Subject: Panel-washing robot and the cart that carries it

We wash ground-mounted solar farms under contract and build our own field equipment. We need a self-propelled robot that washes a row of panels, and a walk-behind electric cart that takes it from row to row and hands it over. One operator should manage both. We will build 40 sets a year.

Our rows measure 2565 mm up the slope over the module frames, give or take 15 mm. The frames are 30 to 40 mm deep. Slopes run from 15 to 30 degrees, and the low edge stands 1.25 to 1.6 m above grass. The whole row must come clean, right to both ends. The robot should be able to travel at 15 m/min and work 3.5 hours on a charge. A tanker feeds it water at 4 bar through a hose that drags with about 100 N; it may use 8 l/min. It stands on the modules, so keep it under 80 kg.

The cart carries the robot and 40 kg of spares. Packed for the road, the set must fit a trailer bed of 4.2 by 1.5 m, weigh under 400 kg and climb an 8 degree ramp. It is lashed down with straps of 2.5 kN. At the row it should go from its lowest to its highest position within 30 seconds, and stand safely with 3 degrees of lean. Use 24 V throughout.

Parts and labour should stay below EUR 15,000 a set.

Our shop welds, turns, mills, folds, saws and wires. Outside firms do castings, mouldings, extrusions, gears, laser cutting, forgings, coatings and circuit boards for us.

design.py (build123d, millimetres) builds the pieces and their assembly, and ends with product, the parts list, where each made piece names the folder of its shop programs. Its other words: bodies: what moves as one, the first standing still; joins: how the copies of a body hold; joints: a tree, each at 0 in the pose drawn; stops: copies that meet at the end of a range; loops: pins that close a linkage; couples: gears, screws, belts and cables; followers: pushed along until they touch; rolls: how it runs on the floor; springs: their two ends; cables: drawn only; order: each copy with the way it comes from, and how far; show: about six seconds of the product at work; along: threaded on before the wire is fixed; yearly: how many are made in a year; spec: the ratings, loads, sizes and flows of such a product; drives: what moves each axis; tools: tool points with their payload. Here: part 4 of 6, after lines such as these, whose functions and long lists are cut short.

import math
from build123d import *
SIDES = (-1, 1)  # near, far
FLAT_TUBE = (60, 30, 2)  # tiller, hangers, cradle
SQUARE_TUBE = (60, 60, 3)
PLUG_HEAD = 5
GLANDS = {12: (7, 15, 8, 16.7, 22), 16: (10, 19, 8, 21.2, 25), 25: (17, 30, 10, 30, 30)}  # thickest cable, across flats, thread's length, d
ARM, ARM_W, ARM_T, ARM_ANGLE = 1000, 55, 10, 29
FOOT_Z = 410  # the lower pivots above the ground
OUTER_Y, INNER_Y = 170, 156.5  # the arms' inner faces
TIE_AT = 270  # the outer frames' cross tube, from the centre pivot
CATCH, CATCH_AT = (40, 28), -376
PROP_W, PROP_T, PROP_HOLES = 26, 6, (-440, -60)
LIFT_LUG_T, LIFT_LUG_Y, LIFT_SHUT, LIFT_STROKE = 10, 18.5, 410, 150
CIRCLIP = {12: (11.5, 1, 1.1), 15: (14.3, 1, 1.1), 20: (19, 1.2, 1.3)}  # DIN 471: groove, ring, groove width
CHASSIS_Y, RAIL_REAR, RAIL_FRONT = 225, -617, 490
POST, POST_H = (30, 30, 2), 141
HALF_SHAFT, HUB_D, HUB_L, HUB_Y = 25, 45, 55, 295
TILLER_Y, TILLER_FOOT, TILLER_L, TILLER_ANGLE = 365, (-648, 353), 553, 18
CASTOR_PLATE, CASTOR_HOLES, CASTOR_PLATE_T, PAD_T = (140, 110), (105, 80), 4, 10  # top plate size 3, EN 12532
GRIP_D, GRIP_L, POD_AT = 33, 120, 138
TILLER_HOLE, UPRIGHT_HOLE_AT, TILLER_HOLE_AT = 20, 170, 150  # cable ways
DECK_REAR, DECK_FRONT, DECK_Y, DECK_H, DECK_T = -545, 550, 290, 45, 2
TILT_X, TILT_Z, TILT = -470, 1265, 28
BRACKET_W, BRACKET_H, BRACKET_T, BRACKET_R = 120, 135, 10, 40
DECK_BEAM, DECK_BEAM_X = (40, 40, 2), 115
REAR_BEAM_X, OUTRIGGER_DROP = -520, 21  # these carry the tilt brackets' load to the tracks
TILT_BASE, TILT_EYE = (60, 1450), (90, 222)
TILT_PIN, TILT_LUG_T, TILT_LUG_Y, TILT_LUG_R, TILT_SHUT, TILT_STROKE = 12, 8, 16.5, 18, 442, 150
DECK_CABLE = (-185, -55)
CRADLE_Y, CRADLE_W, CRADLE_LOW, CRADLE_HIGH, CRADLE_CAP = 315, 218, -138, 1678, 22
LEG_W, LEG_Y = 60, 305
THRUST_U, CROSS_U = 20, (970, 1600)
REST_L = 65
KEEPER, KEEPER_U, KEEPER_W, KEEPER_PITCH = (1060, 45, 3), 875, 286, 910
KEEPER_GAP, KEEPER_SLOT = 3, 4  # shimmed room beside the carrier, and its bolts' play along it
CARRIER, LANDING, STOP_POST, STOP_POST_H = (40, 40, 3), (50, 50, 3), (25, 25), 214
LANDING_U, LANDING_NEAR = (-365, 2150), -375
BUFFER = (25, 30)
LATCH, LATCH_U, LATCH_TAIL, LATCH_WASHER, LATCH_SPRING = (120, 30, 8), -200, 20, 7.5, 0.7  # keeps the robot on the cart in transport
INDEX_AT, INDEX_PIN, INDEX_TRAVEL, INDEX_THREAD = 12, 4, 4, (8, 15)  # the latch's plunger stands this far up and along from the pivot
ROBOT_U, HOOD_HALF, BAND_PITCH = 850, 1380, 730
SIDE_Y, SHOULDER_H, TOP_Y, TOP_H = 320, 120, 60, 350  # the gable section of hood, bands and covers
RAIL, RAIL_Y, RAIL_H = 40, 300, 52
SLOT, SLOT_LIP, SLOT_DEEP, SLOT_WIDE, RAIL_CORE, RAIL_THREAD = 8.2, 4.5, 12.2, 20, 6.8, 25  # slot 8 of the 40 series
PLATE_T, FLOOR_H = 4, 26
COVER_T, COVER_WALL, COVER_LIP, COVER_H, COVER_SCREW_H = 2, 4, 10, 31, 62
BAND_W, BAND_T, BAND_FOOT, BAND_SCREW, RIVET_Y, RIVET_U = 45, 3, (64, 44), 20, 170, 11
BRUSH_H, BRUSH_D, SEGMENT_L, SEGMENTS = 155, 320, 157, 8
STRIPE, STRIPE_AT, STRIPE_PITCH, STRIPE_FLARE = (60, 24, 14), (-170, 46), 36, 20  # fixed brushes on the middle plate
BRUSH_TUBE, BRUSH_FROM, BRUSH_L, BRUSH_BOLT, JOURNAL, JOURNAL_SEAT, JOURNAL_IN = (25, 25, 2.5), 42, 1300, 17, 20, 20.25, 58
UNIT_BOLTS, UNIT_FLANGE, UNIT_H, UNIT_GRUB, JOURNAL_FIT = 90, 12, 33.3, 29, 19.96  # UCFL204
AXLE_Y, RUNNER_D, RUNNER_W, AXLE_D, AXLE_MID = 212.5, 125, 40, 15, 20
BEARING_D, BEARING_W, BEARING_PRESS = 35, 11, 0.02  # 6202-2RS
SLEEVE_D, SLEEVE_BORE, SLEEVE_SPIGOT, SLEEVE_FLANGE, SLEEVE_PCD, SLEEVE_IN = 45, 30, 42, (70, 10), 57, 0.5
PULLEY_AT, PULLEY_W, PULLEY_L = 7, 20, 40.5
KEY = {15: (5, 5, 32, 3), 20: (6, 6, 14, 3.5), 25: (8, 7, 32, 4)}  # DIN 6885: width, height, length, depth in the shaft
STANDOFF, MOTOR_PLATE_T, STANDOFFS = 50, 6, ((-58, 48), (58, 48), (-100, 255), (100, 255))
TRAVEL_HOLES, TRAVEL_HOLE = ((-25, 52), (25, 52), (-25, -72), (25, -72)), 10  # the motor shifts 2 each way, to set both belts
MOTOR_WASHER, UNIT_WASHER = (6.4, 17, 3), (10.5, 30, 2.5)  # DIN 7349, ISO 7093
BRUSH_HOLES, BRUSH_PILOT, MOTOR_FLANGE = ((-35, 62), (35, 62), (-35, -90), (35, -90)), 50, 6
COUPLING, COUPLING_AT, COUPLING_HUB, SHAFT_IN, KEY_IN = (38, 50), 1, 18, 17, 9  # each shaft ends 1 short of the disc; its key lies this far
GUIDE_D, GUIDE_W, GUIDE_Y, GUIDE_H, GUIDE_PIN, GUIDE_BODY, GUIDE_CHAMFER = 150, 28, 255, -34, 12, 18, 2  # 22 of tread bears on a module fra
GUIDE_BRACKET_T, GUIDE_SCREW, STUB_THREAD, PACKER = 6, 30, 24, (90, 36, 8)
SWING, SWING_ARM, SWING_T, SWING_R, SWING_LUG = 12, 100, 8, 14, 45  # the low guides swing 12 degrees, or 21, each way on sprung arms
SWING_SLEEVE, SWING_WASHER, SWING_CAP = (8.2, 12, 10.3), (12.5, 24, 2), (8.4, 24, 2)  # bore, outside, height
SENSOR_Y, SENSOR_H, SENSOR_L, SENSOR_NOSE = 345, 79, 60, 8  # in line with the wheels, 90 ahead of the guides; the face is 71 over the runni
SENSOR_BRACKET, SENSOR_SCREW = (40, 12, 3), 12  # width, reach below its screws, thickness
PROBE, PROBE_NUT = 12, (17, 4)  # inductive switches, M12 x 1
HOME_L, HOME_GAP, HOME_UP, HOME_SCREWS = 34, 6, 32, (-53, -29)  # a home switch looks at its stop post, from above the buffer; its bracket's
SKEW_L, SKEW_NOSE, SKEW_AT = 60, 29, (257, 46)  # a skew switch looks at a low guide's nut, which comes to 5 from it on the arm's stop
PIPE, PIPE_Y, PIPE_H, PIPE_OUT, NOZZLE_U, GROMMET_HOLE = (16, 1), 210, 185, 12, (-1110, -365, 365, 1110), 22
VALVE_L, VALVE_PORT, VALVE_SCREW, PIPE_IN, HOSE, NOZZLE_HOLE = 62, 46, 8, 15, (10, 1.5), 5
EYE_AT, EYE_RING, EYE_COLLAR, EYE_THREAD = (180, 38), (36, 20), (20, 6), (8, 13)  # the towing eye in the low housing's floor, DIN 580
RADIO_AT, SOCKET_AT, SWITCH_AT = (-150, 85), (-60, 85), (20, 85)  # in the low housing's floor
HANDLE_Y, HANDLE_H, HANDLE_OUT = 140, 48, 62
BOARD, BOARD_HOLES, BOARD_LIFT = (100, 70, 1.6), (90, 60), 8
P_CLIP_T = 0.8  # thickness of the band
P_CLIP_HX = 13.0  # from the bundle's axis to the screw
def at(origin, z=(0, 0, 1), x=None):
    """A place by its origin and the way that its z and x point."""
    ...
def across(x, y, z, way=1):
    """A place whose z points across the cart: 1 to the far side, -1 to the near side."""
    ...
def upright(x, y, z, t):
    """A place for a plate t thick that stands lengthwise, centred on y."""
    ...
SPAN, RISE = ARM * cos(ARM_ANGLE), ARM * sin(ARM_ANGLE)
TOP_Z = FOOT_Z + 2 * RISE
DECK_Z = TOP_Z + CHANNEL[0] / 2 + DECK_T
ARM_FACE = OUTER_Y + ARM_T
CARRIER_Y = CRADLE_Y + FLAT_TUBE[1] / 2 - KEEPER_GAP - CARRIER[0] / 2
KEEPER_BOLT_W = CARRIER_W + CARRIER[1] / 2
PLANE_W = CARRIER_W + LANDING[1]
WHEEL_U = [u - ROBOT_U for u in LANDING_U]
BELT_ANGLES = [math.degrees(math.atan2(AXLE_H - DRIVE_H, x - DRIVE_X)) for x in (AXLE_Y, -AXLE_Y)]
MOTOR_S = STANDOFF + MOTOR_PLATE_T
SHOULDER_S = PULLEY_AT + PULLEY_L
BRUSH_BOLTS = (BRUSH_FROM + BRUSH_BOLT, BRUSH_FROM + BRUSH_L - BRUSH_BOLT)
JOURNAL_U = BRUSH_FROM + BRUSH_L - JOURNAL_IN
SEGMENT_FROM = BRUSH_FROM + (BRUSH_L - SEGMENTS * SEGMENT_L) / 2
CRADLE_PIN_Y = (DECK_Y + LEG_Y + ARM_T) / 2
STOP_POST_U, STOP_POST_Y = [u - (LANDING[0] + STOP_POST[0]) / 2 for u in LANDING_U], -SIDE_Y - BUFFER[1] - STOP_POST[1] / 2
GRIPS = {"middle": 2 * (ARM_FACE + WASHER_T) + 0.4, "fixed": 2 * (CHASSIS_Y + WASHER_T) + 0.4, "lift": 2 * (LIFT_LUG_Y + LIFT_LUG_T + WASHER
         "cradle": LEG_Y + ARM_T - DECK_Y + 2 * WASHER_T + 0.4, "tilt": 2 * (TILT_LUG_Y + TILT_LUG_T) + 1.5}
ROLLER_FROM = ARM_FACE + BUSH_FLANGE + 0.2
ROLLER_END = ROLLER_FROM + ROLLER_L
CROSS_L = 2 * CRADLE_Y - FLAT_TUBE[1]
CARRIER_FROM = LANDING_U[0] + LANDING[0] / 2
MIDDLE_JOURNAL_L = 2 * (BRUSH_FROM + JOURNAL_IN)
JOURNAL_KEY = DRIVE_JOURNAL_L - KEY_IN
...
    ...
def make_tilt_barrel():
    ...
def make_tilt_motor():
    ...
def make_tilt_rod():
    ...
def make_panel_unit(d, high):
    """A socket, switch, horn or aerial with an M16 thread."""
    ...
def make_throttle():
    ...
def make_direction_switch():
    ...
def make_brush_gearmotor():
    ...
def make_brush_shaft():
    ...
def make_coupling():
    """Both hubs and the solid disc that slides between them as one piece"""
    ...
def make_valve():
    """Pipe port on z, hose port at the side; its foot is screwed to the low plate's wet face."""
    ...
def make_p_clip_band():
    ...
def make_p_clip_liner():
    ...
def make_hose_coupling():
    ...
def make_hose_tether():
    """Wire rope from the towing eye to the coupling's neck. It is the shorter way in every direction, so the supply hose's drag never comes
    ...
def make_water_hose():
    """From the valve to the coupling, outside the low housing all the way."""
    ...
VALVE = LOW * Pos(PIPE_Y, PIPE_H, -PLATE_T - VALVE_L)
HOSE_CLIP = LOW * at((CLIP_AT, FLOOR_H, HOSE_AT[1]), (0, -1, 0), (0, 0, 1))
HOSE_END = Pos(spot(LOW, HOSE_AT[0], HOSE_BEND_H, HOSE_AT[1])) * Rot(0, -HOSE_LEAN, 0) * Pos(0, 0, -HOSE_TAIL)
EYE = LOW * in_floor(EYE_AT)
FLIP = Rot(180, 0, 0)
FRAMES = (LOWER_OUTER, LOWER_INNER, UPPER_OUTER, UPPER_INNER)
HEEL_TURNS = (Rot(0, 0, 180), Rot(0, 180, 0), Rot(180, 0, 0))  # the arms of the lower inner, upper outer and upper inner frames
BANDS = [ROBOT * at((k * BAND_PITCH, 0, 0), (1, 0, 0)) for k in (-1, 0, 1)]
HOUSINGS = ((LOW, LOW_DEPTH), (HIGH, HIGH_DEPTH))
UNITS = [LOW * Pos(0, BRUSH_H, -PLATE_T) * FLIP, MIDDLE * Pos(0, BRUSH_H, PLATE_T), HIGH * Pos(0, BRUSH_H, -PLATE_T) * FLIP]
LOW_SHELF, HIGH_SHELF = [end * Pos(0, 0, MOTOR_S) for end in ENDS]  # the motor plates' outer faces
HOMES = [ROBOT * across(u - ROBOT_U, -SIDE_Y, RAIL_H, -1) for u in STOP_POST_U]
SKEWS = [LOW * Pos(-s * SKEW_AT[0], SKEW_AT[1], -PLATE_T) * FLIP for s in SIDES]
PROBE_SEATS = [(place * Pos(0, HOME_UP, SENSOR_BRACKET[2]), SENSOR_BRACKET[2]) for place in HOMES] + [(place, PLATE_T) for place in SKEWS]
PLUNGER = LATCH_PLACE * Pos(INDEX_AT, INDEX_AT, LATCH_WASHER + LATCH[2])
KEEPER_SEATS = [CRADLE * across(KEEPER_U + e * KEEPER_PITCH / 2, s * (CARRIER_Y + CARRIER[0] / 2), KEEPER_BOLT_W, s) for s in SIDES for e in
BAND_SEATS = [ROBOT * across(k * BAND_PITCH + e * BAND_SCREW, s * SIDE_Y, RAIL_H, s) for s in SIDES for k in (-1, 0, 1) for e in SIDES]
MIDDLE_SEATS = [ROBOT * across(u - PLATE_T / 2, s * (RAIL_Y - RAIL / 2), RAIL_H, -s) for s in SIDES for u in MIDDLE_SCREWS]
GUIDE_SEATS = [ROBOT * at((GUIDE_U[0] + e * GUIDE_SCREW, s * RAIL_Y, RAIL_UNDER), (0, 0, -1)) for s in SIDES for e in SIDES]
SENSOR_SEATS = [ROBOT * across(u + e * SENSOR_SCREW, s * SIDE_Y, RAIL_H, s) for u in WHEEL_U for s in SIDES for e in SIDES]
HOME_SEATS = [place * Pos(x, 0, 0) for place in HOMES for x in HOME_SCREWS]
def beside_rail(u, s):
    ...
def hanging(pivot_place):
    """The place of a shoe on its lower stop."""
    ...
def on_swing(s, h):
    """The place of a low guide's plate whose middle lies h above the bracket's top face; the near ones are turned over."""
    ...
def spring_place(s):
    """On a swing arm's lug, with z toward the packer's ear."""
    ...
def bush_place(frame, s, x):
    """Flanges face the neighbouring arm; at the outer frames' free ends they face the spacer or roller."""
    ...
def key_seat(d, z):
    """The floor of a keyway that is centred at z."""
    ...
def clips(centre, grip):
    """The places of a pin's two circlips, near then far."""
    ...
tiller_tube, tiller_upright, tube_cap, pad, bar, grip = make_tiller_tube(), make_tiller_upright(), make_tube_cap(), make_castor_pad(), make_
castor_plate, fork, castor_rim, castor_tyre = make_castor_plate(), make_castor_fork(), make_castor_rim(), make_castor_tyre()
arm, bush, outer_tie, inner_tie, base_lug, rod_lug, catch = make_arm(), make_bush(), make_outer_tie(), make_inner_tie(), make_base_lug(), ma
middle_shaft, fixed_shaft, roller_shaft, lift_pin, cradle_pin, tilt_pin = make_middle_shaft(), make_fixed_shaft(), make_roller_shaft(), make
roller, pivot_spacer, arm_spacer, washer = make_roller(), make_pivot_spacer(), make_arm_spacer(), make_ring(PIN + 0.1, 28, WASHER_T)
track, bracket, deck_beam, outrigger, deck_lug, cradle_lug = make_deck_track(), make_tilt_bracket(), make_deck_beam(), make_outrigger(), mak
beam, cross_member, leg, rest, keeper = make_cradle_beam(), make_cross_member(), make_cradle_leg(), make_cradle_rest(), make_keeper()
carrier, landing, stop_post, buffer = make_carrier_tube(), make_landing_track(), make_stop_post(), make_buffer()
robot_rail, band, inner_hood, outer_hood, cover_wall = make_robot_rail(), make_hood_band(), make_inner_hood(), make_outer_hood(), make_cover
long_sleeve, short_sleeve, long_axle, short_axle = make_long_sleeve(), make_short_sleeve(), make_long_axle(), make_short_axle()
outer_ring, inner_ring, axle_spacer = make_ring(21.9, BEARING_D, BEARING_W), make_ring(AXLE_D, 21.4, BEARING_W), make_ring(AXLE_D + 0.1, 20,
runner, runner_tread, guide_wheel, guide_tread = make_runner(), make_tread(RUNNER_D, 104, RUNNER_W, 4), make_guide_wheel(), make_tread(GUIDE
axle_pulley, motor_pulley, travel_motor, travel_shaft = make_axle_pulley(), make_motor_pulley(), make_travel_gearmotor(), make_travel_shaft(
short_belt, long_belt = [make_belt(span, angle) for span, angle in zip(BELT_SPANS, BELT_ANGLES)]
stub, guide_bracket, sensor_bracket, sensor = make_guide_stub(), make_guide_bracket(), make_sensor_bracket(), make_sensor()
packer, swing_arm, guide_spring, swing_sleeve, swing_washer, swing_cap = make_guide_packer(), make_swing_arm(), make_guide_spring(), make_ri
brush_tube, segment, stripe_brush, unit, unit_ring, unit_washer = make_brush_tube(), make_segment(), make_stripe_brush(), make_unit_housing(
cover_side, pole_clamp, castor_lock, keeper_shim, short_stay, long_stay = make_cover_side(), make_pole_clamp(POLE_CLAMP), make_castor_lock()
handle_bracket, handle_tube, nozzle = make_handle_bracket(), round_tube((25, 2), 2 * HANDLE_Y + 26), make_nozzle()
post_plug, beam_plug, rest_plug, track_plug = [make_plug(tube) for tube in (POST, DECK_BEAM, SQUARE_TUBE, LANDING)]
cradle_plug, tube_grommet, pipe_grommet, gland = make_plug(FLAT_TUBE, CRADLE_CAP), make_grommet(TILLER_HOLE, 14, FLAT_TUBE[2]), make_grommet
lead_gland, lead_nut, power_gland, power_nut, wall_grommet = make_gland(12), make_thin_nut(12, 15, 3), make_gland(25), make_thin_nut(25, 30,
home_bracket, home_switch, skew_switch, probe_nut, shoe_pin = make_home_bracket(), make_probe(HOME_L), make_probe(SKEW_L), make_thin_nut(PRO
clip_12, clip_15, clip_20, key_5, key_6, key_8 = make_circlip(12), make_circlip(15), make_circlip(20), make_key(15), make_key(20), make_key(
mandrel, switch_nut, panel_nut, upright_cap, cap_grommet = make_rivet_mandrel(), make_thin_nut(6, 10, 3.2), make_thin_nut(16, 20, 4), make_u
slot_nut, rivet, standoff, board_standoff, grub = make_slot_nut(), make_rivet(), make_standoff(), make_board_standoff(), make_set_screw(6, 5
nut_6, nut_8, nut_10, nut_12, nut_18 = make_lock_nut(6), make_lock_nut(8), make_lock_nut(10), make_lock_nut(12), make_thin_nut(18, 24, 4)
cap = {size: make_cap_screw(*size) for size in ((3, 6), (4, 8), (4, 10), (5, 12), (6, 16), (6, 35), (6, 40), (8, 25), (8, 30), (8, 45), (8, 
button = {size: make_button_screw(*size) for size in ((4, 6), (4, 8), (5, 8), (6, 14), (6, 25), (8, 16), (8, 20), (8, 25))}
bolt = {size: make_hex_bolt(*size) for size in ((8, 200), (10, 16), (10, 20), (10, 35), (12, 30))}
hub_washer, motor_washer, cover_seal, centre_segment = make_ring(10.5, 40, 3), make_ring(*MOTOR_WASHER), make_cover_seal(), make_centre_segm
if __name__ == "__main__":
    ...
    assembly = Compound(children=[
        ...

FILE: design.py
        *[place * grip for place in BAR_ENDS],  # Grip
        BAR_ENDS[0] * Pos(0, 0, -POD_AT) * make_throttle(),  # Throttle-1
        BAR_ENDS[1] * Pos(0, 0, -POD_AT) * make_direction_switch(),  # Direction switch-1
        *[TILLER * at((FLAT_TUBE[0] / 2, s * TILLER_Y, TILLER_HOLE_AT), (1, 0, 0)) * tube_grommet for s in SIDES],  # Tube grommet
        *[UPRIGHT * at((FLAT_TUBE[0] / 2, s * TILLER_Y, -UPRIGHT_HOLE_AT), (1, 0, 0)) * tube_grommet for s in SIDES],  # Tube grommet
        Pos(*DECK_CABLE, DECK_Z) * tube_grommet,  # Tube grommet

        *[place * castor_plate for place in CASTORS],  # Castor plate
        *[place * LOCK * castor_lock for place in CASTORS],  # Castor lock
        *[place * fork for place in FORKS],  # Castor fork
        *[place * castor_rim for place in CASTOR_WHEELS],  # Castor rim
        *[place * castor_tyre for place in CASTOR_WHEELS],  # Castor tyre
        *[place * Pos(*hole, -CASTOR_PLATE_T) * FLIP * bolt[10, 16] for place in CASTORS for hole in grid(*CASTOR_HOLES)],  # Castor screw

        LOWER_OUTER * upright(0, -OUTER_Y - ARM_T / 2, 0, ARM_T) * make_prop_arm(),  # Prop arm-1
        LOWER_OUTER * upright(0, OUTER_Y + ARM_T / 2, 0, ARM_T) * arm,  # Arm-1
        *[frame * Pos(0, s * (y + ARM_T / 2), 0) * turn * upright(0, 0, 0, ARM_T) * arm for frame, y, turn in zip(FRAMES[1:], (INNER_Y, OUTER_Y, INNER_Y), HEEL_TURNS) for s in SIDES],  # Arm
        *[bush_place(frame, s, x) * bush for frame in FRAMES for s in SIDES for x in (-ARM / 2, 0, ARM / 2)],  # Bush
        LOWER_OUTER * across(-ARM / 2, -OUTER_Y, 0) * make_foot_tube(),  # Foot tube-1
        LOWER_INNER * across(0, -INNER_Y, 0) * make_centre_tube(),  # Centre tube-1
        *[frame * across(TIE_AT, -OUTER_Y, 0) * outer_tie for frame in (LOWER_OUTER, UPPER_OUTER)],  # Outer tie
        *[LOWER_INNER * across(x, -INNER_Y, 0) * inner_tie for x in (-ARM / 2, ARM / 2)],  # Inner tie
        *[UPPER_INNER * across(x, -INNER_Y, 0) * inner_tie for x in (-ARM / 2, 0, ARM / 2)],  # Inner tie
        *[LOWER_OUTER * upright(-ARM / 2, s * (LIFT_LUG_Y + LIFT_LUG_T / 2), 0, LIFT_LUG_T) * base_lug for s in SIDES],  # Base lug
        *[LOWER_INNER * upright(0, s * (LIFT_LUG_Y + LIFT_LUG_T / 2), 0, LIFT_LUG_T) * rod_lug for s in SIDES],  # Rod lug
        *[UPPER_OUTER * upright(CATCH_AT, s * (OUTER_Y + ARM_T / 2), -ARM_W / 2, ARM_T) * catch for s in SIDES],  # Prop catch
        LOWER_OUTER * upright(0, -ARM_FACE - PROP_T / 2, 0, PROP_T) * make_service_prop(),  # Service prop-1
        *[LOWER_OUTER * across(x, -ARM_FACE - PROP_T, 0, -1) * bolt[10, 16] for x in PROP_HOLES],  # Prop screw
        *[across(x, 0, z) * middle_shaft for x, z in PIVOTS],  # Middle shaft
        *[across(x, s * (ARM_FACE + 0.1), z, s) * washer for x, z in PIVOTS for s in SIDES],  # Pivot washer
        *[place * clip_20 for x, z in PIVOTS for place in clips(Pos(x, 0, z), GRIPS["middle"])],  # Pivot circlip
        *[across(SPAN / 2, 0, z) * fixed_shaft for z in (FOOT_Z, TOP_Z)],  # Fixed shaft
        *[across(SPAN / 2, s * (CHASSIS_Y + 0.1), z, s) * washer for z in (FOOT_Z, TOP_Z) for s in SIDES],  # Shaft washer
        *[place * clip_20 for z in (FOOT_Z, TOP_Z) for place in clips(Pos(SPAN / 2, 0, z), GRIPS["fixed"])],  # Shaft circlip
        *[across(SPAN / 2, s * ROLLER_FROM, z, s) * pivot_spacer for z in (FOOT_Z, TOP_Z) for s in SIDES],  # Pivot spacer
        *[across(x, s * (ROLLER_FROM - 0.25), z, -s) * arm_spacer for x, z in ((SPAN / 2, FOOT_Z), (-SPAN / 2, TOP_Z)) for s in SIDES],  # Arm spacer
        *[across(-SPAN / 2, -ROLLER_END, z) * roller_shaft for z in (FOOT_Z, TOP_Z)],  # Roller shaft
        *[across(-SPAN / 2, s * ROLLER_END, z, -s) * roller for z in (FOOT_Z, TOP_Z) for s in SIDES],  # Roller
        LIFT * make_lift_barrel(),  # Lift barrel-1
        LIFT * Pos(0, 0, LIFT_OUT) * make_lift_rod(),  # Lift rod-1
        *[across(*pin) * lift_pin for pin in LIFT_PINS],  # Lift pin
        *[across(pin.X, s * (LIFT_LUG_Y + LIFT_LUG_T + 0.1), pin.Z, s) * washer for pin in LIFT_PINS for s in SIDES],  # Lift washer
        *[place * clip_20 for pin in LIFT_PINS for place in clips(Pos(pin), GRIPS["lift"])],  # Lift circlip

        Pos(0, 0, DECK_Z) * FLIP * make_deck_top(),  # Deck top-1
        *[across(0, s * CHASSIS_Y, TOP_Z, -s) * track for s in SIDES],  # Deck track
        *[upright(TILT_X, s * (DECK_Y + BRACKET_T / 2), TILT_Z, BRACKET_T) * bracket for s in SIDES],  # Tilt bracket
        *[across(TILT_X, s * CHASSIS_Y, DECK_Z - OUTRIGGER_DROP, s) * outrigger for s in SIDES],  # Outrigger
        *[across(x, PLUG_HEAD - DECK_Y, DECK_Z + DECK_BEAM[1] / 2) * deck_beam for x in (DECK_BEAM_X, REAR_BEAM_X)],  # Deck beam
        *[across(x, s * (DECK_Y - PLUG_HEAD), DECK_Z + DECK_BEAM[1] / 2, s) * beam_plug for s in SIDES for x in (DECK_BEAM_X, REAR_BEAM_X)],  # Beam plug
        *[upright(TILT_BASE[0], s * (TILT_LUG_Y + TILT_LUG_T / 2), TILT_BASE[1], TILT_LUG_T) * deck_lug for s in SIDES],  # Deck lug
        TILTER * make_tilt_motor(),  # Tilt motor-1
        TILTER * make_tilt_barrel(),  # Tilt barrel-1
        TILTER * Pos(0, 0, TILT_OUT) * make_tilt_rod(),  # Tilt rod-1
        *[across(*pin) * tilt_pin for pin in TILT_PINS],  # Tilt pin
        *[place * clip_12 for pin in TILT_PINS for place in clips(Pos(pin), GRIPS["tilt"])],  # Tilt circlip
        *[across(TILT_X, s * CRADLE_PIN_Y, TILT_Z) * cradle_pin for s in SIDES],  # Cradle pin
        *[place * washer for s in SIDES for place in clips(Pos(TILT_X, s * CRADLE_PIN_Y, TILT_Z), LEG_Y + ARM_T - DECK_Y + 0.2)],  # Cradle washer
        *[across(TILT_X, s * (DECK_Y + BRACKET_T + 0.25), TILT_Z, s) * washer for s in SIDES],  # Cradle washer
        *[place * clip_20 for s in SIDES for place in clips(Pos(TILT_X, s * CRADLE_PIN_Y, TILT_Z), GRIPS["cradle"])],  # Cradle circlip
        *[CRADLE * at((CRADLE_LOW, s * CRADLE_Y, CRADLE_W + FLAT_TUBE[0] / 2), (1, 0, 0), (0, 0, 1)) * beam for s in SIDES],  # Cradle beam
        *[CRADLE * at((u, s * CRADLE_Y, CRADLE_W + FLAT_TUBE[0] / 2), (e, 0, 0), (0, 0, 1)) * cradle_plug for u, e in zip((CRADLE_LOW, CRADLE_HIGH), SIDES) for s in SIDES],  # Cradle plug
        CRADLE * across(THRUST_U, -CROSS_L / 2, CRADLE_W + SQUARE_TUBE[1] / 2) * make_thrust_member(),  # Thrust member-1
        *[CRADLE * across(u, -CROSS_L / 2, CRADLE_W + FLAT_TUBE[1] / 2) * cross_member for u in CROSS_U],  # Cross member
        *[CRADLE * upright(TILT_EYE[0], s * (TILT_LUG_Y + TILT_LUG_T / 2), TILT_EYE[1], TILT_LUG_T) * cradle_lug for s in SIDES],  # Cradle lug
        *[CRADLE * upright(0, s * (LEG_Y + ARM_T / 2), 0, ARM_T) * leg for s in SIDES],  # Cradle leg
        *[CRADLE * across(0, s * LEG_Y, 0, -s) * bush for s in SIDES],  # Bush
        *[CRADLE * Pos(CROSS_U[0], s * CROSS_L / 2, CRADLE_W - REST_L) * rest for s in SIDES],  # Cradle rest
        *[CRADLE * Pos(CROSS_U[0], s * CROSS_L / 2, CRADLE_W - REST_L) * FLIP * rest_plug for s in SIDES],  # Rest plug
        *[CRADLE * upright(KEEPER_U, s * (CRADLE_Y + (FLAT_TUBE[1] + KEEPER[2]) / 2), KEEPER_W, KEEPER[2]) * keeper for s in SIDES],  # Keeper
        *[CRADLE * at((CARRIER_FROM, s * CARRIER_Y, KEEPER_BOLT_W), (1, 0, 0)) * carrier for s in SIDES],  # Carrier tube
        *[seat * keeper_shim for seat in KEEPER_SEATS],  # Keeper shim
        *[seat * Pos(0, 0, KEEPER_GAP + KEEPER[2]) * cap[8, 60] for seat in KEEPER_SEATS],  # Keeper bolt
        *[seat * Pos(0, 0, -CARRIER[0]) * FLIP * nut_8 for seat in KEEPER_SEATS],  # Keeper nut
        *[CRADLE * across(u, LANDING_NEAR, PLANE_W - LANDING[1] / 2) * landing for u in LANDING_U],  # Landing track
        *[CRADLE * across(u, LANDING_NEAR, PLANE_W - LANDING[1] / 2, -1) * track_plug for u in LANDING_U],  # Track plug
        hanging(SHOE_PIVOTS[0]) * make_low_shoe(),  # Low shoe-1
        hanging(SHOE_PIVOTS[1]) * make_high_shoe(),  # High shoe-1
        *[place * at((0, 0, 0), (1, 0, 0)) * shoe_pin for place in SHOE_PIVOTS],  # Shoe pin
        *[CRADLE * Pos(u, STOP_POST_Y, PLANE_W) * stop_post for u in STOP_POST_U],  # Stop post
        *[CRADLE * across(u, -SIDE_Y - BUFFER[1], PLANE_W + RAIL_H) * buffer for u in STOP_POST_U],  # Buffer
        LATCH_PLACE * make_ring(8.4, 20, LATCH_WASHER),  # Latch washer-1
        LATCH_PLACE * Pos(0, 0, LATCH_WASHER) * make_transport_latch(),  # Transport latch-1
        LATCH_PLACE * Pos(0, 0, LATCH_WASHER + LATCH[2]) * make_ring(8.4, 16, 0.5),  # Latch spring-1
        LATCH_PLACE * Pos(0, 0, LATCH_WASHER + LATCH[2] + LATCH_SPRING) * cap[8, 70],  # Latch bolt-1
        LATCH_PLACE * Pos(0, 0, -CARRIER[0]) * FLIP * nut_8,  # Latch nut-1
        PLUNGER * make_plunger_body(),  # Plunger body-1
        PLUNGER * make_plunger_pin(),  # Plunger pin-1

        *[ROBOT * at((0, s * RAIL_Y, RAIL_H), (1, 0, 0)) * robot_rail for s in SIDES],  # Robot rail
        *[seat * Pos(0, 0, -SLOT_LIP) * slot_nut for seat in BAND_SEATS + MIDDLE_SEATS + GUIDE_SEATS + SENSOR_SEATS + HOME_SEATS],  # Slot nut
        MIDDLE * make_middle_plate(),  # Middle plate-1
        *[seat * Pos(0, 0, PLATE_T) * button[6, 14] for seat in MIDDLE_SEATS],  # Middle screw
        *[MIDDLE * Pos(*STRIPE_AT) * face * stripe_brush for face in (Rot(0, 180, 0), Pos(0, 0, PLATE_T))],  # Stripe brush
        *[MIDDLE * Pos(*hole, -STRIPE[2]) * FLIP * cap[6, 40] for hole in moved(stripe_holes(), STRIPE_AT)],  # Stripe bolt
        *[MIDDLE * Pos(*hole, PLATE_T + STRIPE[2]) * nut_6 for hole in moved(stripe_holes(), STRIPE_AT)],  # Stripe nut
        LOW * make_low_plate(),  # Low plate-1
        HIGH * make_high_plate(),  # High plate-1
        *[end * cover_seal for end in ENDS],  # Cover seal
        *[end * Pos(s * RAIL_Y, RAIL_H, 0) * cap[8, 25] for end in ENDS for s in SIDES],  # Rail screw
        *[place * unit for place in UNITS],  # Flange unit
        *[place * unit_ring for place in UNITS],  # Flange unit ring
        *[place * across(0, JOURNAL / 2 + 4.98, UNIT_GRUB) * grub for place in UNITS],  # Grub screw
        *[place * Pos(s * UNIT_BOLTS / 2, 0, -PLATE_T) * FLIP * unit_washer for place in UNITS for s in SIDES],  # Unit washer
        *[place * Pos(s * UNIT_BOLTS / 2, 0, -PLATE_T - UNIT_WASHER[2]) * FLIP * bolt[10, 35] for place in UNITS for s in SIDES],  # Unit bolt
        *[place * Pos(s * UNIT_BOLTS / 2, 0, UNIT_FLANGE) * nut_10 for place in UNITS for s in SIDES],  # Unit nut
        BRUSH[1] * Pos(0, 0, -MIDDLE_JOURNAL_L / 2) * make_middle_journal(),  # Middle journal-1
        BRUSH[0] * Pos(0, 0, JOURNAL_U) * make_tail_journal(),  # Tail journal-1
        BRUSH[1] * Pos(0, 0, JOURNAL_U) * make_drive_journal(),  # Drive journal-1
        *[half * Pos(0, 0, BRUSH_FROM) * brush_tube for half in BRUSH],  # Brush tube
        *[half * across(0, BRUSH_TUBE[1] / 2, u) * cap[6, 35] for half in BRUSH for u in BRUSH_BOLTS],  # Brush bolt
        *[half * across(0, -BRUSH_TUBE[1] / 2, u, -1) * nut_6 for half in BRUSH for u in BRUSH_BOLTS],  # Brush nut
        *[half * Pos(0, 0, SEGMENT_FROM + k * SEGMENT_L) * Rot(0, 0, 90 * k) * segment for half in BRUSH for k in range(1, SEGMENTS - 1)],  # Brush segment
        *[half * Pos(0, 0, SEGMENT_FROM) * centre_segment for half in BRUSH],  # Centre segment
        *[half * Pos(0, 0, SEGMENT_FROM + (SEGMENTS - 1) * SEGMENT_L) * Rot(0, 0, 90 * (SEGMENTS - 1)) * segment for half in BRUSH],  # Edge segment
        BRUSH[1] * key_seat(JOURNAL, JOURNAL_U + JOURNAL_KEY) * key_6,  # Coupling key-1
        HIGH * Pos(0, BRUSH_H) * key_seat(JOURNAL, MOTOR_KEY) * key_6,  # Coupling key-2
        HIGH * Pos(0, BRUSH_H, COUPLING_AT) * make_coupling(),  # Coupling-1
        *[HIGH * Pos(0, BRUSH_H, COUPLING_AT) * across(0, JOURNAL / 2 + 4.98, z) * grub for z in COUPLING_GRUBS],  # Grub screw
        HIGH * Pos(0, BRUSH_H) * make_brush_shaft(),  # Brush motor shaft-1
        HIGH_SHELF * Pos(0, BRUSH_H) * make_brush_gearmotor(),  # Brush gearmotor-1
        *[place * long_sleeve for place in AXLES[:2]],  # Long sleeve
        *[place * short_sleeve for place in AXLES[2:]],  # Short sleeve
        *[place * Pos(*hole) * cap[5, 12] for place in AXLES for hole in sleeve_holes()],  # Sleeve screw
        *[place * long_axle for place in AXLES[:2]],  # Long axle
        *[place * short_axle for place in AXLES[2:]],  # Short axle
        *[place * Pos(0, 0, z) * outer_ring for place, e in zip(AXLES, AXLE_OVERHANG) for z in (sleeve_end(e), -SLEEVE_IN - BEARING_W)],  # Bearing outer ring
        *[place * Pos(0, 0, z) * inner_ring for place, e in zip(AXLES, AXLE_OVERHANG) for z in (sleeve_end(e), -SLEEVE_IN - BEARING_W)],  # Bearing inner ring
        *[place * key_seat(AXLE_D, z) * key_5 for place, e in zip(AXLES, AXLE_OVERHANG) for z in axle_keys(e)],  # Axle key
        *[place * Pos(0, 0, -PLATE_T - e) * runner for place, e in zip(AXLES, AXLE_OVERHANG)],  # Running wheel
        *[place * Pos(0, 0, -PLATE_T - e) * runner_tread for place, e in zip(AXLES, AXLE_OVERHANG)],  # Running tread
        *[place * Pos(0, 0, -SLEEVE_IN) * axle_spacer for place in AXLES],  # Axle spacer
        *[place * seat * axle_pulley for place, seat in zip(AXLES, (Pos(0, 0, PULLEY_AT), Pos(0, 0, SHOULDER_S) * FLIP) * 2)],  # Axle pulley
        *[place * seat * clip_15 for place, e in zip(AXLES, AXLE_OVERHANG) for seat in (Pos(0, 0, -PLATE_T - e - RUNNER_W / 2 - 0.1) * FLIP, Pos(0, 0, SHOULDER_S + 0.1))],  # Axle circlip
        *[end * Pos(*point) * standoff for end in ENDS for point in STANDOFFS],  # Standoff
        *[end * Pos(*point, -PLATE_T) * FLIP * cap[6, 16] for end in ENDS for point in STANDOFFS],  # Inner screw
        LOW * Pos(0, 0, STANDOFF) * make_low_motor_plate(),  # Low motor plate-1
        HIGH * Pos(0, 0, STANDOFF) * make_high_motor_plate(),  # High motor plate-1
        *[end * Pos(*point, MOTOR_S) * cap[6, 16] for end in ENDS for point in STANDOFFS],  # Standoff screw
        *[place * Pos(0, 0, MOTOR_S) * travel_motor for place in DRIVES],  # Travel gearmotor
        *[place * travel_shaft for place in DRIVES],  # Travel motor shaft
        *[place * Pos(*hole, MOTOR_S + MOTOR_FLANGE) * motor_washer for place in DRIVES for hole in TRAVEL_HOLES],  # Motor washer
        *[place * Pos(*hole, MOTOR_S + MOTOR_FLANGE + MOTOR_WASHER[2]) * cap[6, 16] for place in DRIVES for hole in TRAVEL_HOLES],  # Travel motor screw
        *[HIGH_SHELF * Pos(*hole, MOTOR_FLANGE) * motor_washer for hole in moved(BRUSH_HOLES, (0, BRUSH_H))],  # Motor washer
        *[HIGH_SHELF * Pos(*hole, MOTOR_FLANGE + MOTOR_WASHER[2]) * cap[6, 16] for hole in moved(BRUSH_HOLES, (0, BRUSH_H))],  # Brush motor screw
        *[place * key_seat(AXLE_D, PULLEY_AT + PULLEY_L / 2) * key_5 for place in DRIVES],  # Motor key
        *[place * Pos(0, 0, PULLEY_AT) * motor_pulley for place in DRIVES],  # Motor pulley
        *[place * Pos(0, 0, PULLEY_AT - 0.1) * FLIP * clip_15 for place in DRIVES],  # Motor circlip
        *[place * Pos(0, 0, PULLEY_AT + PULLEY_W / 2) * Rot(0, 0, BELT_ANGLES[0]) * short_belt for place in DRIVES],  # Short belt
        *[place * Pos(0, 0, SHOULDER_S - PULLEY_W / 2) * Rot(0, 0, BELT_ANGLES[1]) * long_belt for place in DRIVES],  # Long belt
        *[on_swing(s, PACKER[2] / 2) * packer for s in SIDES],  # Guide packer
        *[on_swing(s, -GUIDE_BRACKET_T / 2) * guide_bracket for s in SIDES],  # Guide bracket
        *[seat * Pos(0, 0, PACKER[2] + GUIDE_BRACKET_T) * button[6, 25] for seat in GUIDE_SEATS],  # Guide screw
        *[place * swing_sleeve for place in SWINGS],  # Swing sleeve
        *[place * swing_washer for place in SWINGS],  # Swing washer
        *[on_swing(s, SWING_WASHER[2] + SWING_T / 2) * swing_arm for s in SIDES],  # Swing arm
        *[place * Pos(0, 0, SWING_SLEEVE[2]) * swing_cap for place in SWINGS],  # Swing cap
        *[place * Pos(0, 0, SWING_SLEEVE[2] + SWING_CAP[2]) * cap[8, 30] for place in SWINGS],  # Swing bolt
        *[place * Pos(0, 0, -GUIDE_BRACKET_T) * FLIP * nut_8 for place in SWINGS],  # Swing nut
        *[spring_place(s) * guide_spring for s in SIDES],  # Guide spring
        *[place * stub for place in GUIDES],  # Guide stub
        *[place * Pos(0, 0, FLOOR_H + t) * nut_12 for place, t in zip(GUIDES, (SWING_T,) * 2 + (PLATE_T,) * 2)],  # Guide nut
        *[place * Pos(0, 0, GUIDE_H + GUIDE_W / 2) * guide_wheel for place in GUIDES],  # Guide wheel
        *[place * Pos(0, 0, GUIDE_H + GUIDE_W / 2) * guide_tread for place in GUIDES],  # Guide tread
        *[place * Pos(0, 0, GUIDE_H - 0.2) * FLIP * clip_12 for place in GUIDES],  # Guide circlip
        *[beside_rail(u, s) * sensor_bracket for u in WHEEL_U for s in SIDES],  # Sensor bracket
        *[seat * Pos(0, 0, SENSOR_BRACKET[2]) * button[6, 14] for seat in SENSOR_SEATS],  # Sensor screw
        *[ROBOT * Pos(u, s * SENSOR_Y, SENSOR_H) * sensor for u in WHEEL_U for s in SIDES],  # Edge sensor
        *[ROBOT * Pos(u, s * SENSOR_Y, SENSOR_H - SENSOR_BRACKET[2]) * FLIP * nut_18 for u in WHEEL_U for s in SIDES],  # Sensor nut
        *[place * home_bracket for place in HOMES],  # Home bracket
        *[seat * Pos(0, 0, SENSOR_BRACKET[2]) * button[6, 14] for seat in HOME_SEATS],  # Home screw
        *[place * Pos(0, HOME_UP, BUFFER[1] - HOME_GAP) * home_switch for place in HOMES],  # Home switch
        *[place * Pos(0, 0, SKEW_NOSE) * skew_switch for place in SKEWS],  # Skew switch
        *[place * face * probe_nut for place, panel in PROBE_SEATS for face in (Pos(0, 0, -panel) * FLIP, Pos(0, 0, 0))],  # Probe nut
        *[end * Pos(*harness_gland(e), -PLATE_T) * FLIP * power_gland for end, e in zip(ENDS, SIDES)],  # Power gland
        *[end * Pos(*harness_gland(e)) * power_nut for end, e in zip(ENDS, SIDES)],  # Power nut
        LOW * in_floor(RADIO_AT) * make_panel_unit(14, 30),  # Radio receiver-1
        LOW * in_floor(SOCKET_AT) * make_panel_unit(19, 14),  # Charging socket-1
        LOW * in_floor(SWITCH_AT) * make_panel_unit(18, 8),  # Main switch-1
        *[LOW * in_floor(point) * Pos(0, 0, -PLATE_T) * FLIP * panel_nut for point in (RADIO_AT, SOCKET_AT, SWITCH_AT)],  # Panel nut
        ROBOT * at((0, -PIPE_Y, PIPE_H), (1, 0, 0)) * make_spray_pipe(),  # Spray pipe-1
        *[place * pipe_grommet for place in (MIDDLE * Pos(-PIPE_Y, PIPE_H, PLATE_T), HIGH * Pos(-PIPE_Y, PIPE_H))],  # Pipe grommet
        *[ROBOT * at((u, -PIPE_Y, PIPE_H), (1, 0, 0)) * nozzle for u in NOZZLE_U],  # Nozzle
        VALVE * make_valve(),  # Water valve-1
        *[LOW * Pos(PIPE_Y, PIPE_H + s * VALVE_SCREW) * cap[4, 10] for s in SIDES],  # Valve screw
        HIGH * Pos(-PIPE_Y, PIPE_H, PIPE_OUT) * make_pipe_cap(),  # Pipe cap-1
        HOSE_CLIP * make_p_clip_band(),  # Hose clip-1
        HOSE_CLIP * make_p_clip_liner(),  # Clip liner-1
        HOSE_CLIP * Pos(P_CLIP_HX, 0, 2 * P_CLIP_T + 0.2) * button[5, 8],  # Clip screw-1
        LOW * make_water_hose(),  # Water hose-1
        HOSE_END * make_hose_coupling(),  # Hose coupling-1
        EYE * make_towing_eye(),  # Towing eye-1
        EYE * Pos(0, 0, -PLATE_T) * FLIP * nut_8,  # Eye nut-1
        EYE * Pos(0, 0, EYE_RING[0] / 2 + 0.1) * make_hose_tether(),  # Hose tether-1
        *[half * Pos(0, -BRUSH_H, BAND_PITCH / 2) * inner_hood for half in BRUSH],  # Inner hood
        *[half * Pos(0, -BRUSH_H, (BAND_PITCH + HOOD_HALF) / 2) * outer_hood for half in BRUSH],  # Outer hood
        *[place * band for place in BANDS],  # Hood band
        *[place * on_slant(s, e * RIVET_U, BAND_T) * rivet for s in SIDES for place in BANDS for e in SIDES],  # Hood rivet
        *[place * on_slant(s, e * RIVET_U, BAND_T) * mandrel for s in SIDES for place in BANDS for e in SIDES],  # Rivet mandrel
        *[seat * Pos(0, 0, BAND_T) * button[6, 14] for seat in BAND_SEATS],  # Band screw

        *[LOW * on_slant(s, 0) * Rot(0, 90, 0) * Rot(0, 0, 90) * short_stay for s in SIDES],  # Short stay
        *[HIGH * on_slant(s, 0) * Rot(0, 90, 0) * Rot(0, 0, 90) * long_stay for s in SIDES],  # Long stay
        *[end * Pos(*hole, -PLATE_T) * FLIP * cap[5, 12] for end in ENDS for hole in stay_holes()],  # Stay screw
        LOW * make_low_cover(),  # Low cover-1
        HIGH * make_high_cover(),  # High cover-1
        *[end * Pos(0, 0, depth - COVER_WALL) * cover_wall for end, depth in HOUSINGS],  # Cover wall
        *[end * at((s * e * (SIDE_Y + COVER_T), COVER_SCREW_H, z), (s * e, 0, 0)) * button[4, 6] for s in SIDES for (end, depth), e in zip(HOUSINGS, SIDES) for z in cover_screws(depth)],  # Cover screw
        *[end * on_slant(s * e, z, COVER_T) * button[4, 8] for s in SIDES for (end, depth), e in zip(HOUSINGS, SIDES) for z in slant_screws(depth)],  # Slant screw
        *[end * Pos(s * HANDLE_Y, HANDLE_H, depth) * handle_bracket for end, depth in HOUSINGS for s in SIDES],  # Handle bracket
        *[end * at((-HANDLE_Y - 13, HANDLE_H + 6, depth + HANDLE_OUT), (1, 0, 0)) * handle_tube for end, depth in HOUSINGS],  # Handle tube
        *[end * Pos(s * HANDLE_Y, HANDLE_H, depth - COVER_WALL) * FLIP * button[8, 16] for end, depth in HOUSINGS for s in SIDES],  # Handle screw
    ])


# What the product is made of

def each(name, first, last=None):
    """Copies 1 to first, or first to last."""
    return [f"{name}-{k}" for k in (range(first, last + 1) if last else range(1, first + 1))]


def made(names, material, finish):
    return {name: {"folder": name.lower().replace(" ", "_").replace("-", "_"), "material": material, "finish": finish} for name in names.split(", ")}


def standard(name, *pieces):
    return {piece: {"bought": name} for piece in pieces}


def bought(name, material, finish, grams, *threads, **more):
    return {"bought": name, "material": material, "finish": finish, "grams": grams, **({"threads": list(threads)} if threads else {}), **more}


def thread(male, d, pitch, start, end):
    """A thread between two points, or two heights on the piece's axis."""
    return {"male": male, "d": d, "pitch": pitch, **{word: list(p) if isinstance(p, tuple) else [0, 0, p] for word, p in (("from", start), ("to", end))}}


BLUE, BLACK, ZINC, ALLOY = "#1590dc paint", "black paint", "zinc steel", "aluminium"
S235, S355, AL5052, AL6063, STAINLESS = "mild steel S235", "structural steel S355", "aluminium 5052-H32", "aluminium 6063-T6", "stainless steel 304"
TRANSAXLE = "transaxle gear motor 24 V 800 W, gearbox 32:1 with differential and a spring-applied brake of 6 N m on the motor, 96 N m a wheel"
DRIVE_WHEEL = "pneumatic wheel 4.00-8, 400 x 100, lugged tyre, four-bolt steel rim"
CASTOR = "swivel castor with four-position swivel lock, top plate 140 x 110, pneumatic wheel 3.00-4, 150 kg"
LIFT_UNIT = "electro-hydraulic linear actuator 24 V 560 W, 21000 N, 7 mm/s, stroke 150, single-acting, with tank, relief, load-holding and lowering valves, adjustable end switches and position sensor"
TILT_UNIT = "electric linear actuator 24 V, 6000 N, 5 mm/s, stroke 150, self-locking, with end switches and position sensor"
TRAVEL_UNIT = "brushless worm gear motor 24 V 200 W, gearbox 60:1, 50 rpm, 21 N m, Hall sensors"
BRUSH_UNIT = "brushless right-angle gear motor 24 V 400 W, gearbox 10:1, 300 rpm, 11 N m, Hall sensors, slotted flange"
FLANGE_UNIT = "two-bolt flange bearing, series 204, sealed for life, shaft 20, bolts 90 apart"
RUNNER = "drive wheel 125 x 40, polyurethane on aluminium, bore 15 with keyway"
GUIDE = "solid wheel 150 x 28, bore 12, plain bearing, rubber, 70 kg"
STOP = "emergency stop mushroom button, sealed, for a 22 mm hole, with screw-on block of 2 NC contacts"
INDEX_PLUNGER = "index plunger M8x1, pin 4, travel 4, no rest position"
SEGMENT = "split roller brush segment 320 x 156, helical nylon tufts, two shells that clamp a square shaft 25 by their own screws"
P_CLIP = "P-clip 10 mm, band 12 wide, rubber-lined steel, M5"
RIVET = "blind rivet 4.8 x 10, dome, aluminium, grip 4 to 6"
HANDLE = "tubular handle 25 x 280, two brackets with brass inserts M8"


def plug(size, finish="black plastic"):
    return bought(f"tube end plug or cap, plug for tube {size[0]} x {size[1]}", "polyethylene", finish, round(size[0] * size[1] / 160))


def circlip(d):
    root, t, width = CIRCLIP[d]
    return bought(f"shaft circlip DIN 471 {d} x {t}, groove {root} x {width}", "spring steel", "blackened spring steel", round(d * d * t / 370, 1), flexible=True)


def key(d):
    return bought("parallel key DIN6885 A {} x {} x {}, steel C45".format(*KEY[d]), "steel C45", "steel", round(math.prod(KEY[d][:3]) * 0.0075, 1))


PIECES = {
    **made("Corner post, Rear bar, Axle hanger, Hanger foot, Battery tray, Battery nest, Rear wall, Front wall, Bumper, Battery clamp, Control cover, Cover side, Service prop", S235, BLACK),
    **made("Chassis rail, Lashing beam, Handlebar, Hub boss, Hub flange", S355, BLACK),
    **made("Tie-down arm, Castor beam, Castor pad, Joint plate, Tiller tube, Tube cap, Tiller upright, Upright cap, Console, Console end, Lever stub", S235, BLUE),
    **made("Prop arm, Arm, Foot tube, Centre tube, Outer tie, Inner tie, Base lug, Rod lug, Prop catch, Cradle beam", S355, BLUE),
    **made("Middle shaft, Fixed shaft, Roller shaft, Lift pin, Tilt pin, Cradle pin", "hardened shaft steel", ZINC),
    **made("Pivot spacer, Arm spacer", S235, ZINC),
    **made("Roller", "acetal (POM)", "white plastic"),
    **made("Deck top, Deck track, Tilt bracket, Deck beam, Outrigger, Deck lug, Thrust member, Cross member, Cradle lug, Cradle leg, Cradle rest, Keeper", S235, BLUE),
    **made("Carrier tube, Landing track, Stop post, Robot rail, Brush tube, Short stay, Long stay", AL6063, ALLOY),
    **made("Middle plate, Low plate, High plate, Low motor plate, High motor plate, Guide bracket, Guide packer, Swing arm, Sensor bracket, Home bracket, Transport latch, Low shoe, High shoe", AL5052, ALLOY),
    **made("Hood band, Low cover, High cover, Cover wall", AL5052, "#19b2f2 paint"),
    **made("Inner hood, Outer hood", "PC", "clear"),
    **made("Long sleeve, Short sleeve", "aluminium 6061-T6", ALLOY),
    **made("Long axle, Short axle, Guide stub, Middle journal, Tail journal, Drive journal", "stainless steel 303", "stainless steel"),
    **made("Spray pipe, Pipe cap, Guide spring", STAINLESS, "stainless steel"),
    **made("Box gasket", "foam", "black rubber"),
    **made("Control board", "FR4", "green"),

    "Transaxle": bought(TRANSAXLE, "aluminium and steel", BLACK, 14400),
    "Half shaft": bought(TRANSAXLE, "steel", "steel", 1150, thread(False, 10, 1.5, HUB_L - 1, HUB_L - 23)),
    "Drive rim": bought(DRIVE_WHEEL, "steel", BLUE, 1900),
    "Drive tyre": bought(DRIVE_WHEEL, "rubber", "black rubber", 3000),
    "Castor plate": bought(CASTOR, "steel", ZINC, 830),
    "Castor lock": bought(CASTOR, "steel", "black", 20),
    "Castor fork": bought(CASTOR, "steel", ZINC, 1600),
    "Castor rim": bought(CASTOR, "steel", BLUE, 1050),
    "Castor tyre": bought(CASTOR, "rubber", "black rubber", 1080),
    "Lift barrel": bought(LIFT_UNIT, "aluminium and steel", BLACK, 8500),
    "Lift rod": bought(LIFT_UNIT, "stainless steel", "chrome", 1600),
    "Tilt motor": bought(TILT_UNIT, "zinc and steel", BLACK, 2200),
    "Tilt barrel": bought(TILT_UNIT, "aluminium", ALLOY, 1100),
    "Tilt rod": bought(TILT_UNIT, "stainless steel", "chrome", 900),
    "Travel gearmotor": bought(TRAVEL_UNIT, "aluminium and steel", "grey paint", 2600),
    "Travel motor shaft": bought(TRAVEL_UNIT, "steel", "steel", 200),
    "Brush gearmotor": bought(BRUSH_UNIT, "aluminium and steel", "grey paint", 4800),
    "Brush motor shaft": bought(BRUSH_UNIT, "steel", "steel", 250),
    "Flange unit": bought(FLANGE_UNIT, "cast iron", "grey paint", 388),
    "Flange unit ring": bought(FLANGE_UNIT, "bearing steel 100Cr6", "bright steel", 72, thread(False, 6, 1, (0, 10, UNIT_GRUB), (0, 14.1, UNIT_GRUB))),
    "Running wheel": bought(RUNNER, "aluminium", ALLOY, 400),
    "Running tread": bought(RUNNER, "polyurethane", "black plastic", 170),
    "Guide wheel": bought(GUIDE, "PA6", "light grey plastic", 170),
    "Guide tread": bought(GUIDE, "rubber", "black rubber", 190),
    "Axle pulley": bought("timing pulley HTD 5M, 30 teeth, 15 mm belt, bore 15, keyway, long hub", "aluminium 6061", ALLOY, 115),
    "Motor pulley": bought("double timing pulley HTD 5M, 30 teeth, 15 mm belts, bore 15, keyway", "aluminium 6061", ALLOY, 155),
    "Short belt": bought("timing belt round-tooth 5 mm, 15 wide, endless, 400 long, 80 teeth", "rubber", "black rubber", 21, flexible=True),
    "Long belt": bought("timing belt round-tooth 5 mm, 15 wide, endless, 790 long, 158 teeth", "rubber", "black rubber", 41, flexible=True),
    "Coupling": bought("Oldham coupling 38 x 50 with solid acetal disc, bores 20 x 18 deep with keyways, 28 N m, for shafts up to 2.5 apart", "aluminium", ALLOY, 115,
                       *[thread(False, 6, 1, (0, JOURNAL / 2, z), (0, COUPLING[0] / 2, z)) for z in COUPLING_GRUBS]),
    "Brush segment": bought(SEGMENT, "nylon", "#2c356e plastic", 380),
    "Centre segment": bought(SEGMENT + ", with splayed tufts at one end", "nylon", "#2c356e plastic", 420),
    "Edge segment": bought(SEGMENT, "nylon bristles", "#2c356e plastic", 380),
    "Stripe brush": bought("lath brush 60 x 24 x 14, flared nylon bristles 40 long", "nylon", "#2c356e plastic", 28),
    "Battery": bought("lead-acid battery 12 V 60 Ah, sealed, deep cycle, case LB3", "lead and polypropylene", "dark grey plastic", 17500),
    "Main fuse": bought("covered battery pole clamp with three fuses: 80 A, 15 A and 3 A", "brass and plastic", "red plastic", 130),
    "Pole clamp": bought("battery pole clamp with insulating cover", "brass and plastic", "black plastic", 55),
    "Battery pack": bought("lithium battery pack 24 V 25 Ah, 70 A continuous, with protection board, thermistor, 50 A time-lag fuse, control output fused at 3 A, enable input and keyed plug", "lithium cells in a sealed case", "black plastic", 3700),
    "Charger": bought("on-board battery charger 24 V 8 A, sealed, double insulated, with fused mains inlet and fused output", "aluminium", "black paint", 1200),
    "Traction controller": bought("traction controller 24 V 90 A, potted, with brake output, enable and inhibit inputs and RS-485", "aluminium", ALLOY, 550),
    "Motor driver": bought("motor driver 24 V 30 A, 60 A peak, brushed or brushless, potted, with current limit, PWM, RS-485 and spare inputs", "aluminium", "black paint", 130),
    "Contactor": bought("contactor 24 V 100 A, with a stud for the return", "plastic and copper", "black plastic", 220),
    "Stop button": bought(STOP, "pa6", "red plastic", 28, thread(True, 22, 1.5, -13, -0.5)),
    "Stop contacts": bought(STOP, "pa6", "grey plastic", 32, thread(False, 22, 1.5, -9, 0)),
    "Throttle": bought("handlebar thumb throttle, 0.8 to 4.2 V, with key switch 24 V 2 A, clamp 25", "plastic", "black plastic", 150),
    "Direction switch": bought("handlebar direction switch with dead man's lever, clamp 25", "plastic", "black plastic", 150),
    "Release lever": bought("hold-to-release brake lever for a Bowden cable, with return spring, no catch, and sealed cut-out switch 24 V, clamp 22", "aluminium", "dark grey paint", 160),
    "Grip": bought("handle grip for tube 25, 120 long", "rubber", "dark grey rubber", 60),
    "Edge sensor": bought("ultrasonic proximity sensor M18, 24 V, 20 to 150 mm", "brass", "black plastic", 45, thread(True, 18, 1, -SENSOR_NOSE, 0)),
    "Sensor nut": bought("sensor lock nut M18 x 1", "brass", "chrome", 7, thread(False, 18, 1, 0, 4)),
    "Home switch": bought("inductive proximity switch M12 x 1, 34 long, 24 V, 8 mm on any metal, IP67, lead at the side", "brass", "chrome", 20, thread(True, PROBE, 1, 0, -HOME_L)),
    "Skew switch": bought("inductive proximity switch M12 x 1, 60 long, 24 V, 10 mm on steel, IP67", "brass", "chrome", 30, thread(True, PROBE, 1, 0, -SKEW_L)),
    "Probe nut": bought("sensor lock nut M12 x 1", "brass", "chrome", 4, thread(False, PROBE, 1, 0, PROBE_NUT[1])),
    "Radio receiver": bought("radio remote receiver 868 MHz with stub aerial, panel mount M16", "plastic", "black plastic", 25, thread(True, 16, 1.5, -14, 0)),
    "Radio transmitter": bought("radio transmitter 868 MHz, 24 V, RS-485, with stub aerial, panel mount M16", "plastic", "black plastic", 25, thread(True, 16, 1.5, -14, 0)),
    "Horn": bought("panel buzzer 24 V 2 W, 95 dB, sealed, M16", "plastic", "black plastic", 20, thread(True, 16, 1.5, -14, 0)),
    "Inclination switch": bought("inclination switch 24 V, 3 degrees in any direction, damped, sealed, M16", "plastic", "black plastic", 30, thread(True, 16, 1.5, -14, 0)),
    "Charging socket": bought("circular charging socket 3 poles 10 A, keyed, with cap, M16", "brass", "chrome", 25, thread(True, 16, 1.5, -14, 0)),
    "Main switch": bought("sealed latching push switch 24 V 2 A, M16", "stainless steel", "stainless steel", 15, thread(True, 16, 1.5, -14, 0)),
    "Water valve": bought("angle solenoid valve 24 V 5 W for water, coil IP67, compression port 16, push-in port 10, two M4 in its foot", "brass and plastic", "chrome", 180,
                          *[thread(False, 4, 0.7, (0, s * VALVE_SCREW, VALVE_L), (0, s * VALVE_SCREW, VALVE_L - 8)) for s in SIDES]),
    "Nozzle": bought("clip-on deflector nozzle for pipe 16, flat fan of 140 degrees, with its seal, 1.5 l/min at 3 bar", "polypropylene", "#4fb4f0 plastic", 25),
    "Hose clip": bought(P_CLIP, "zinc steel", ZINC, 5.4),
    "Clip liner": bought(P_CLIP, "rubber", "black rubber", 1.1, flexible=True),
    "Water hose": bought("water hose 10 x 7 for push-in fittings, 10 bar, cut to length", "polyurethane rubber", "black rubber", 16, tube=HOSE[0]),
    "Hose coupling": bought("quick hose coupling for water, push-in port 10, with a groove for a tether", "brass", "grey zinc steel", 90),
    "Towing eye": bought("eye bolt DIN580 M8, 140 kg, stainless A2", "stainless steel", "stainless steel", 47, thread(True, EYE_THREAD[0], 1.25, 0, -EYE_THREAD[1])),
    "Hose tether": bought("wire rope tether 3 mm, 7 x 7, 100 kg, a swaged loop at each end, cut to length", "stainless steel wire rope", "stainless steel", 9),
    "Shoe pin": bought("slotted spring pin ISO 8752 8 x 50, heavy duty, stainless", "stainless spring steel", "stainless steel", 11),
    "Handle bracket": bought(HANDLE, "PA6-GF30", "black plastic", 60, thread(False, 8, 1.25, 0, 16)),
    "Handle tube": bought(HANDLE, "aluminium", ALLOY, 120),
    "Buffer": bought("rubber buffer 25 x 30 with stud M6 x 18", "rubber", "black rubber", 25, thread(True, 6, 1, 0, -18)),
    "Bush": bought("flanged composite bush 20 x 23 x 11.5, flange 30", "mild steel strip with sintered bronze and PTFE lining", "tin-plated steel", 12),
    "Slot nut": bought("T-slot nut for profile, slot 8, M6, drop-in with ball, steel", "mild steel", ZINC, 14, thread(False, 6, 1, 1.2, -6.4)),
    "Hood rivet": bought(RIVET, "aluminium AlMg3.5", ALLOY, 0.58, set=True),
    "Rivet mandrel": bought(RIVET, "mild steel", ZINC, 0.65),
    "Standoff": bought("hexagon standoff M6 x 50, female at both ends, steel", "steel", ZINC, 28, thread(False, 6, 1, 0, 15), thread(False, 6, 1, STANDOFF, STANDOFF - 15)),
    "Board standoff": bought("hexagon standoff M3 x 8, male and female, brass", "brass", "brass", 1.6, thread(True, 3, 0.5, 0, -5), thread(False, 3, 0.5, BOARD_LIFT, 1.5)),
    "Hub washer": bought("large washer 10.5 x 40 x 3", "steel", BLACK, 28),
    "Motor washer": bought("thick washer DIN 7349 M6, 6.4 x 17 x 3", "steel", ZINC, 4.6),
    "Unit washer": bought("large or penny washer ISO7093 M10, 30 x 2.5, zinc steel", "mild steel", ZINC, 12.2),
    "Swing cap": bought("large or penny washer ISO7093 M8, 24 x 2, zinc steel", "mild steel", ZINC, 6.2),
    "Swing washer": bought("thrust washer 12.5 x 24 x 2", "PA6", "white plastic", 0.8),
    "Swing sleeve": bought("spacer sleeve 8.2 x 12 x 10.3", "stainless steel", "stainless steel", 5),
    "Latch washer": bought("spacer washer 8.4 x 20 x 7.5", "PA6", "white plastic", 2.2),
    "Keeper shim": bought("pack of shim rings DIN 988 8 x 14, each 0.5 thick, stacked to suit", "steel", ZINC, 2.4),
    "Plunger body": bought(INDEX_PLUNGER, "zinc steel", ZINC, 6, thread(True, INDEX_THREAD[0], 1, -1, -INDEX_THREAD[1])),
    "Plunger pin": bought(INDEX_PLUNGER, "steel pin, blackened, with a pa6 knob", "black", 6),
    "Cover seal": bought("self-adhesive EPDM foam strip 4 x 3, cut to length", "foam", "black rubber", 2),
    "Axle spacer": bought("spacer sleeve 15 x 20 x 7.5", "stainless steel", "stainless steel", 8),
    **{name: bought("pack of shim rings DIN 988 20 x 28, 0.2 to 2 thick, stacked to suit", "steel", ZINC, 7) for name in ("Pivot washer", "Shaft washer", "Lift washer", "Cradle washer")},
    **{name: circlip(20) for name in ("Pivot circlip", "Shaft circlip", "Lift circlip", "Cradle circlip")},
    "Axle circlip": circlip(15), "Motor circlip": circlip(15), "Tilt circlip": circlip(12), "Guide circlip": circlip(12),
    "Axle key": key(15), "Motor key": key(15), "Coupling key": key(20), "Hub key": key(25),
    "Post plug": plug(POST), "Beam plug": plug(DECK_BEAM), "Rest plug": plug(SQUARE_TUBE),
    "Console plug": plug(SQUARE_TUBE, "#1590dc plastic"), "Track plug": plug(LANDING),
    "Cradle plug": bought("tube end plug or cap, plug for tube 60 x 30 with a buffer head 22 high", "polyethylene", "black plastic", 25),
    "Wall grommet": bought("rubber grommet for a 22 mm hole, 22 x 16, 4 mm panel", "rubber", "black rubber", 2),
    "Tube grommet": bought("rubber grommet for a 20 mm hole, 20 x 14, 2 mm panel", "rubber", "black rubber", 2),
    "Cap grommet": bought("rubber grommet for a 9 mm hole, 9 x 5, 2 mm panel", "rubber", "black rubber", 0.5),
    "Pipe grommet": bought("rubber grommet for a 22 mm hole, 22 x 16, 4 mm panel", "rubber", "black rubber", 2),
    **standard("GLAND M16", "Gland", "Box gland"),
    **standard("GLAND M12", "Lead gland"),
    "Lead nut": bought("lock nut M12 x 1.5", "brass", "chrome", 2, thread(False, 12, 1.5, 0, 3)),
    "Power gland": bought("cable gland M25 x 1.5, cable 9 to 17 mm, nylon, IP68", "PA6", "black plastic", 17, thread(True, 25, 1.5, 0, -GLANDS[25][2])),
    "Power nut": bought("lock nut M25 x 1.5", "brass", "chrome", 9, thread(False, 25, 1.5, 0, 4)),
    **{name: bought("lock nut M16 x 1.5", "brass", "chrome", 5, thread(False, 16, 1.5, 0, 4)) for name in ("Panel nut", "Box nut")},
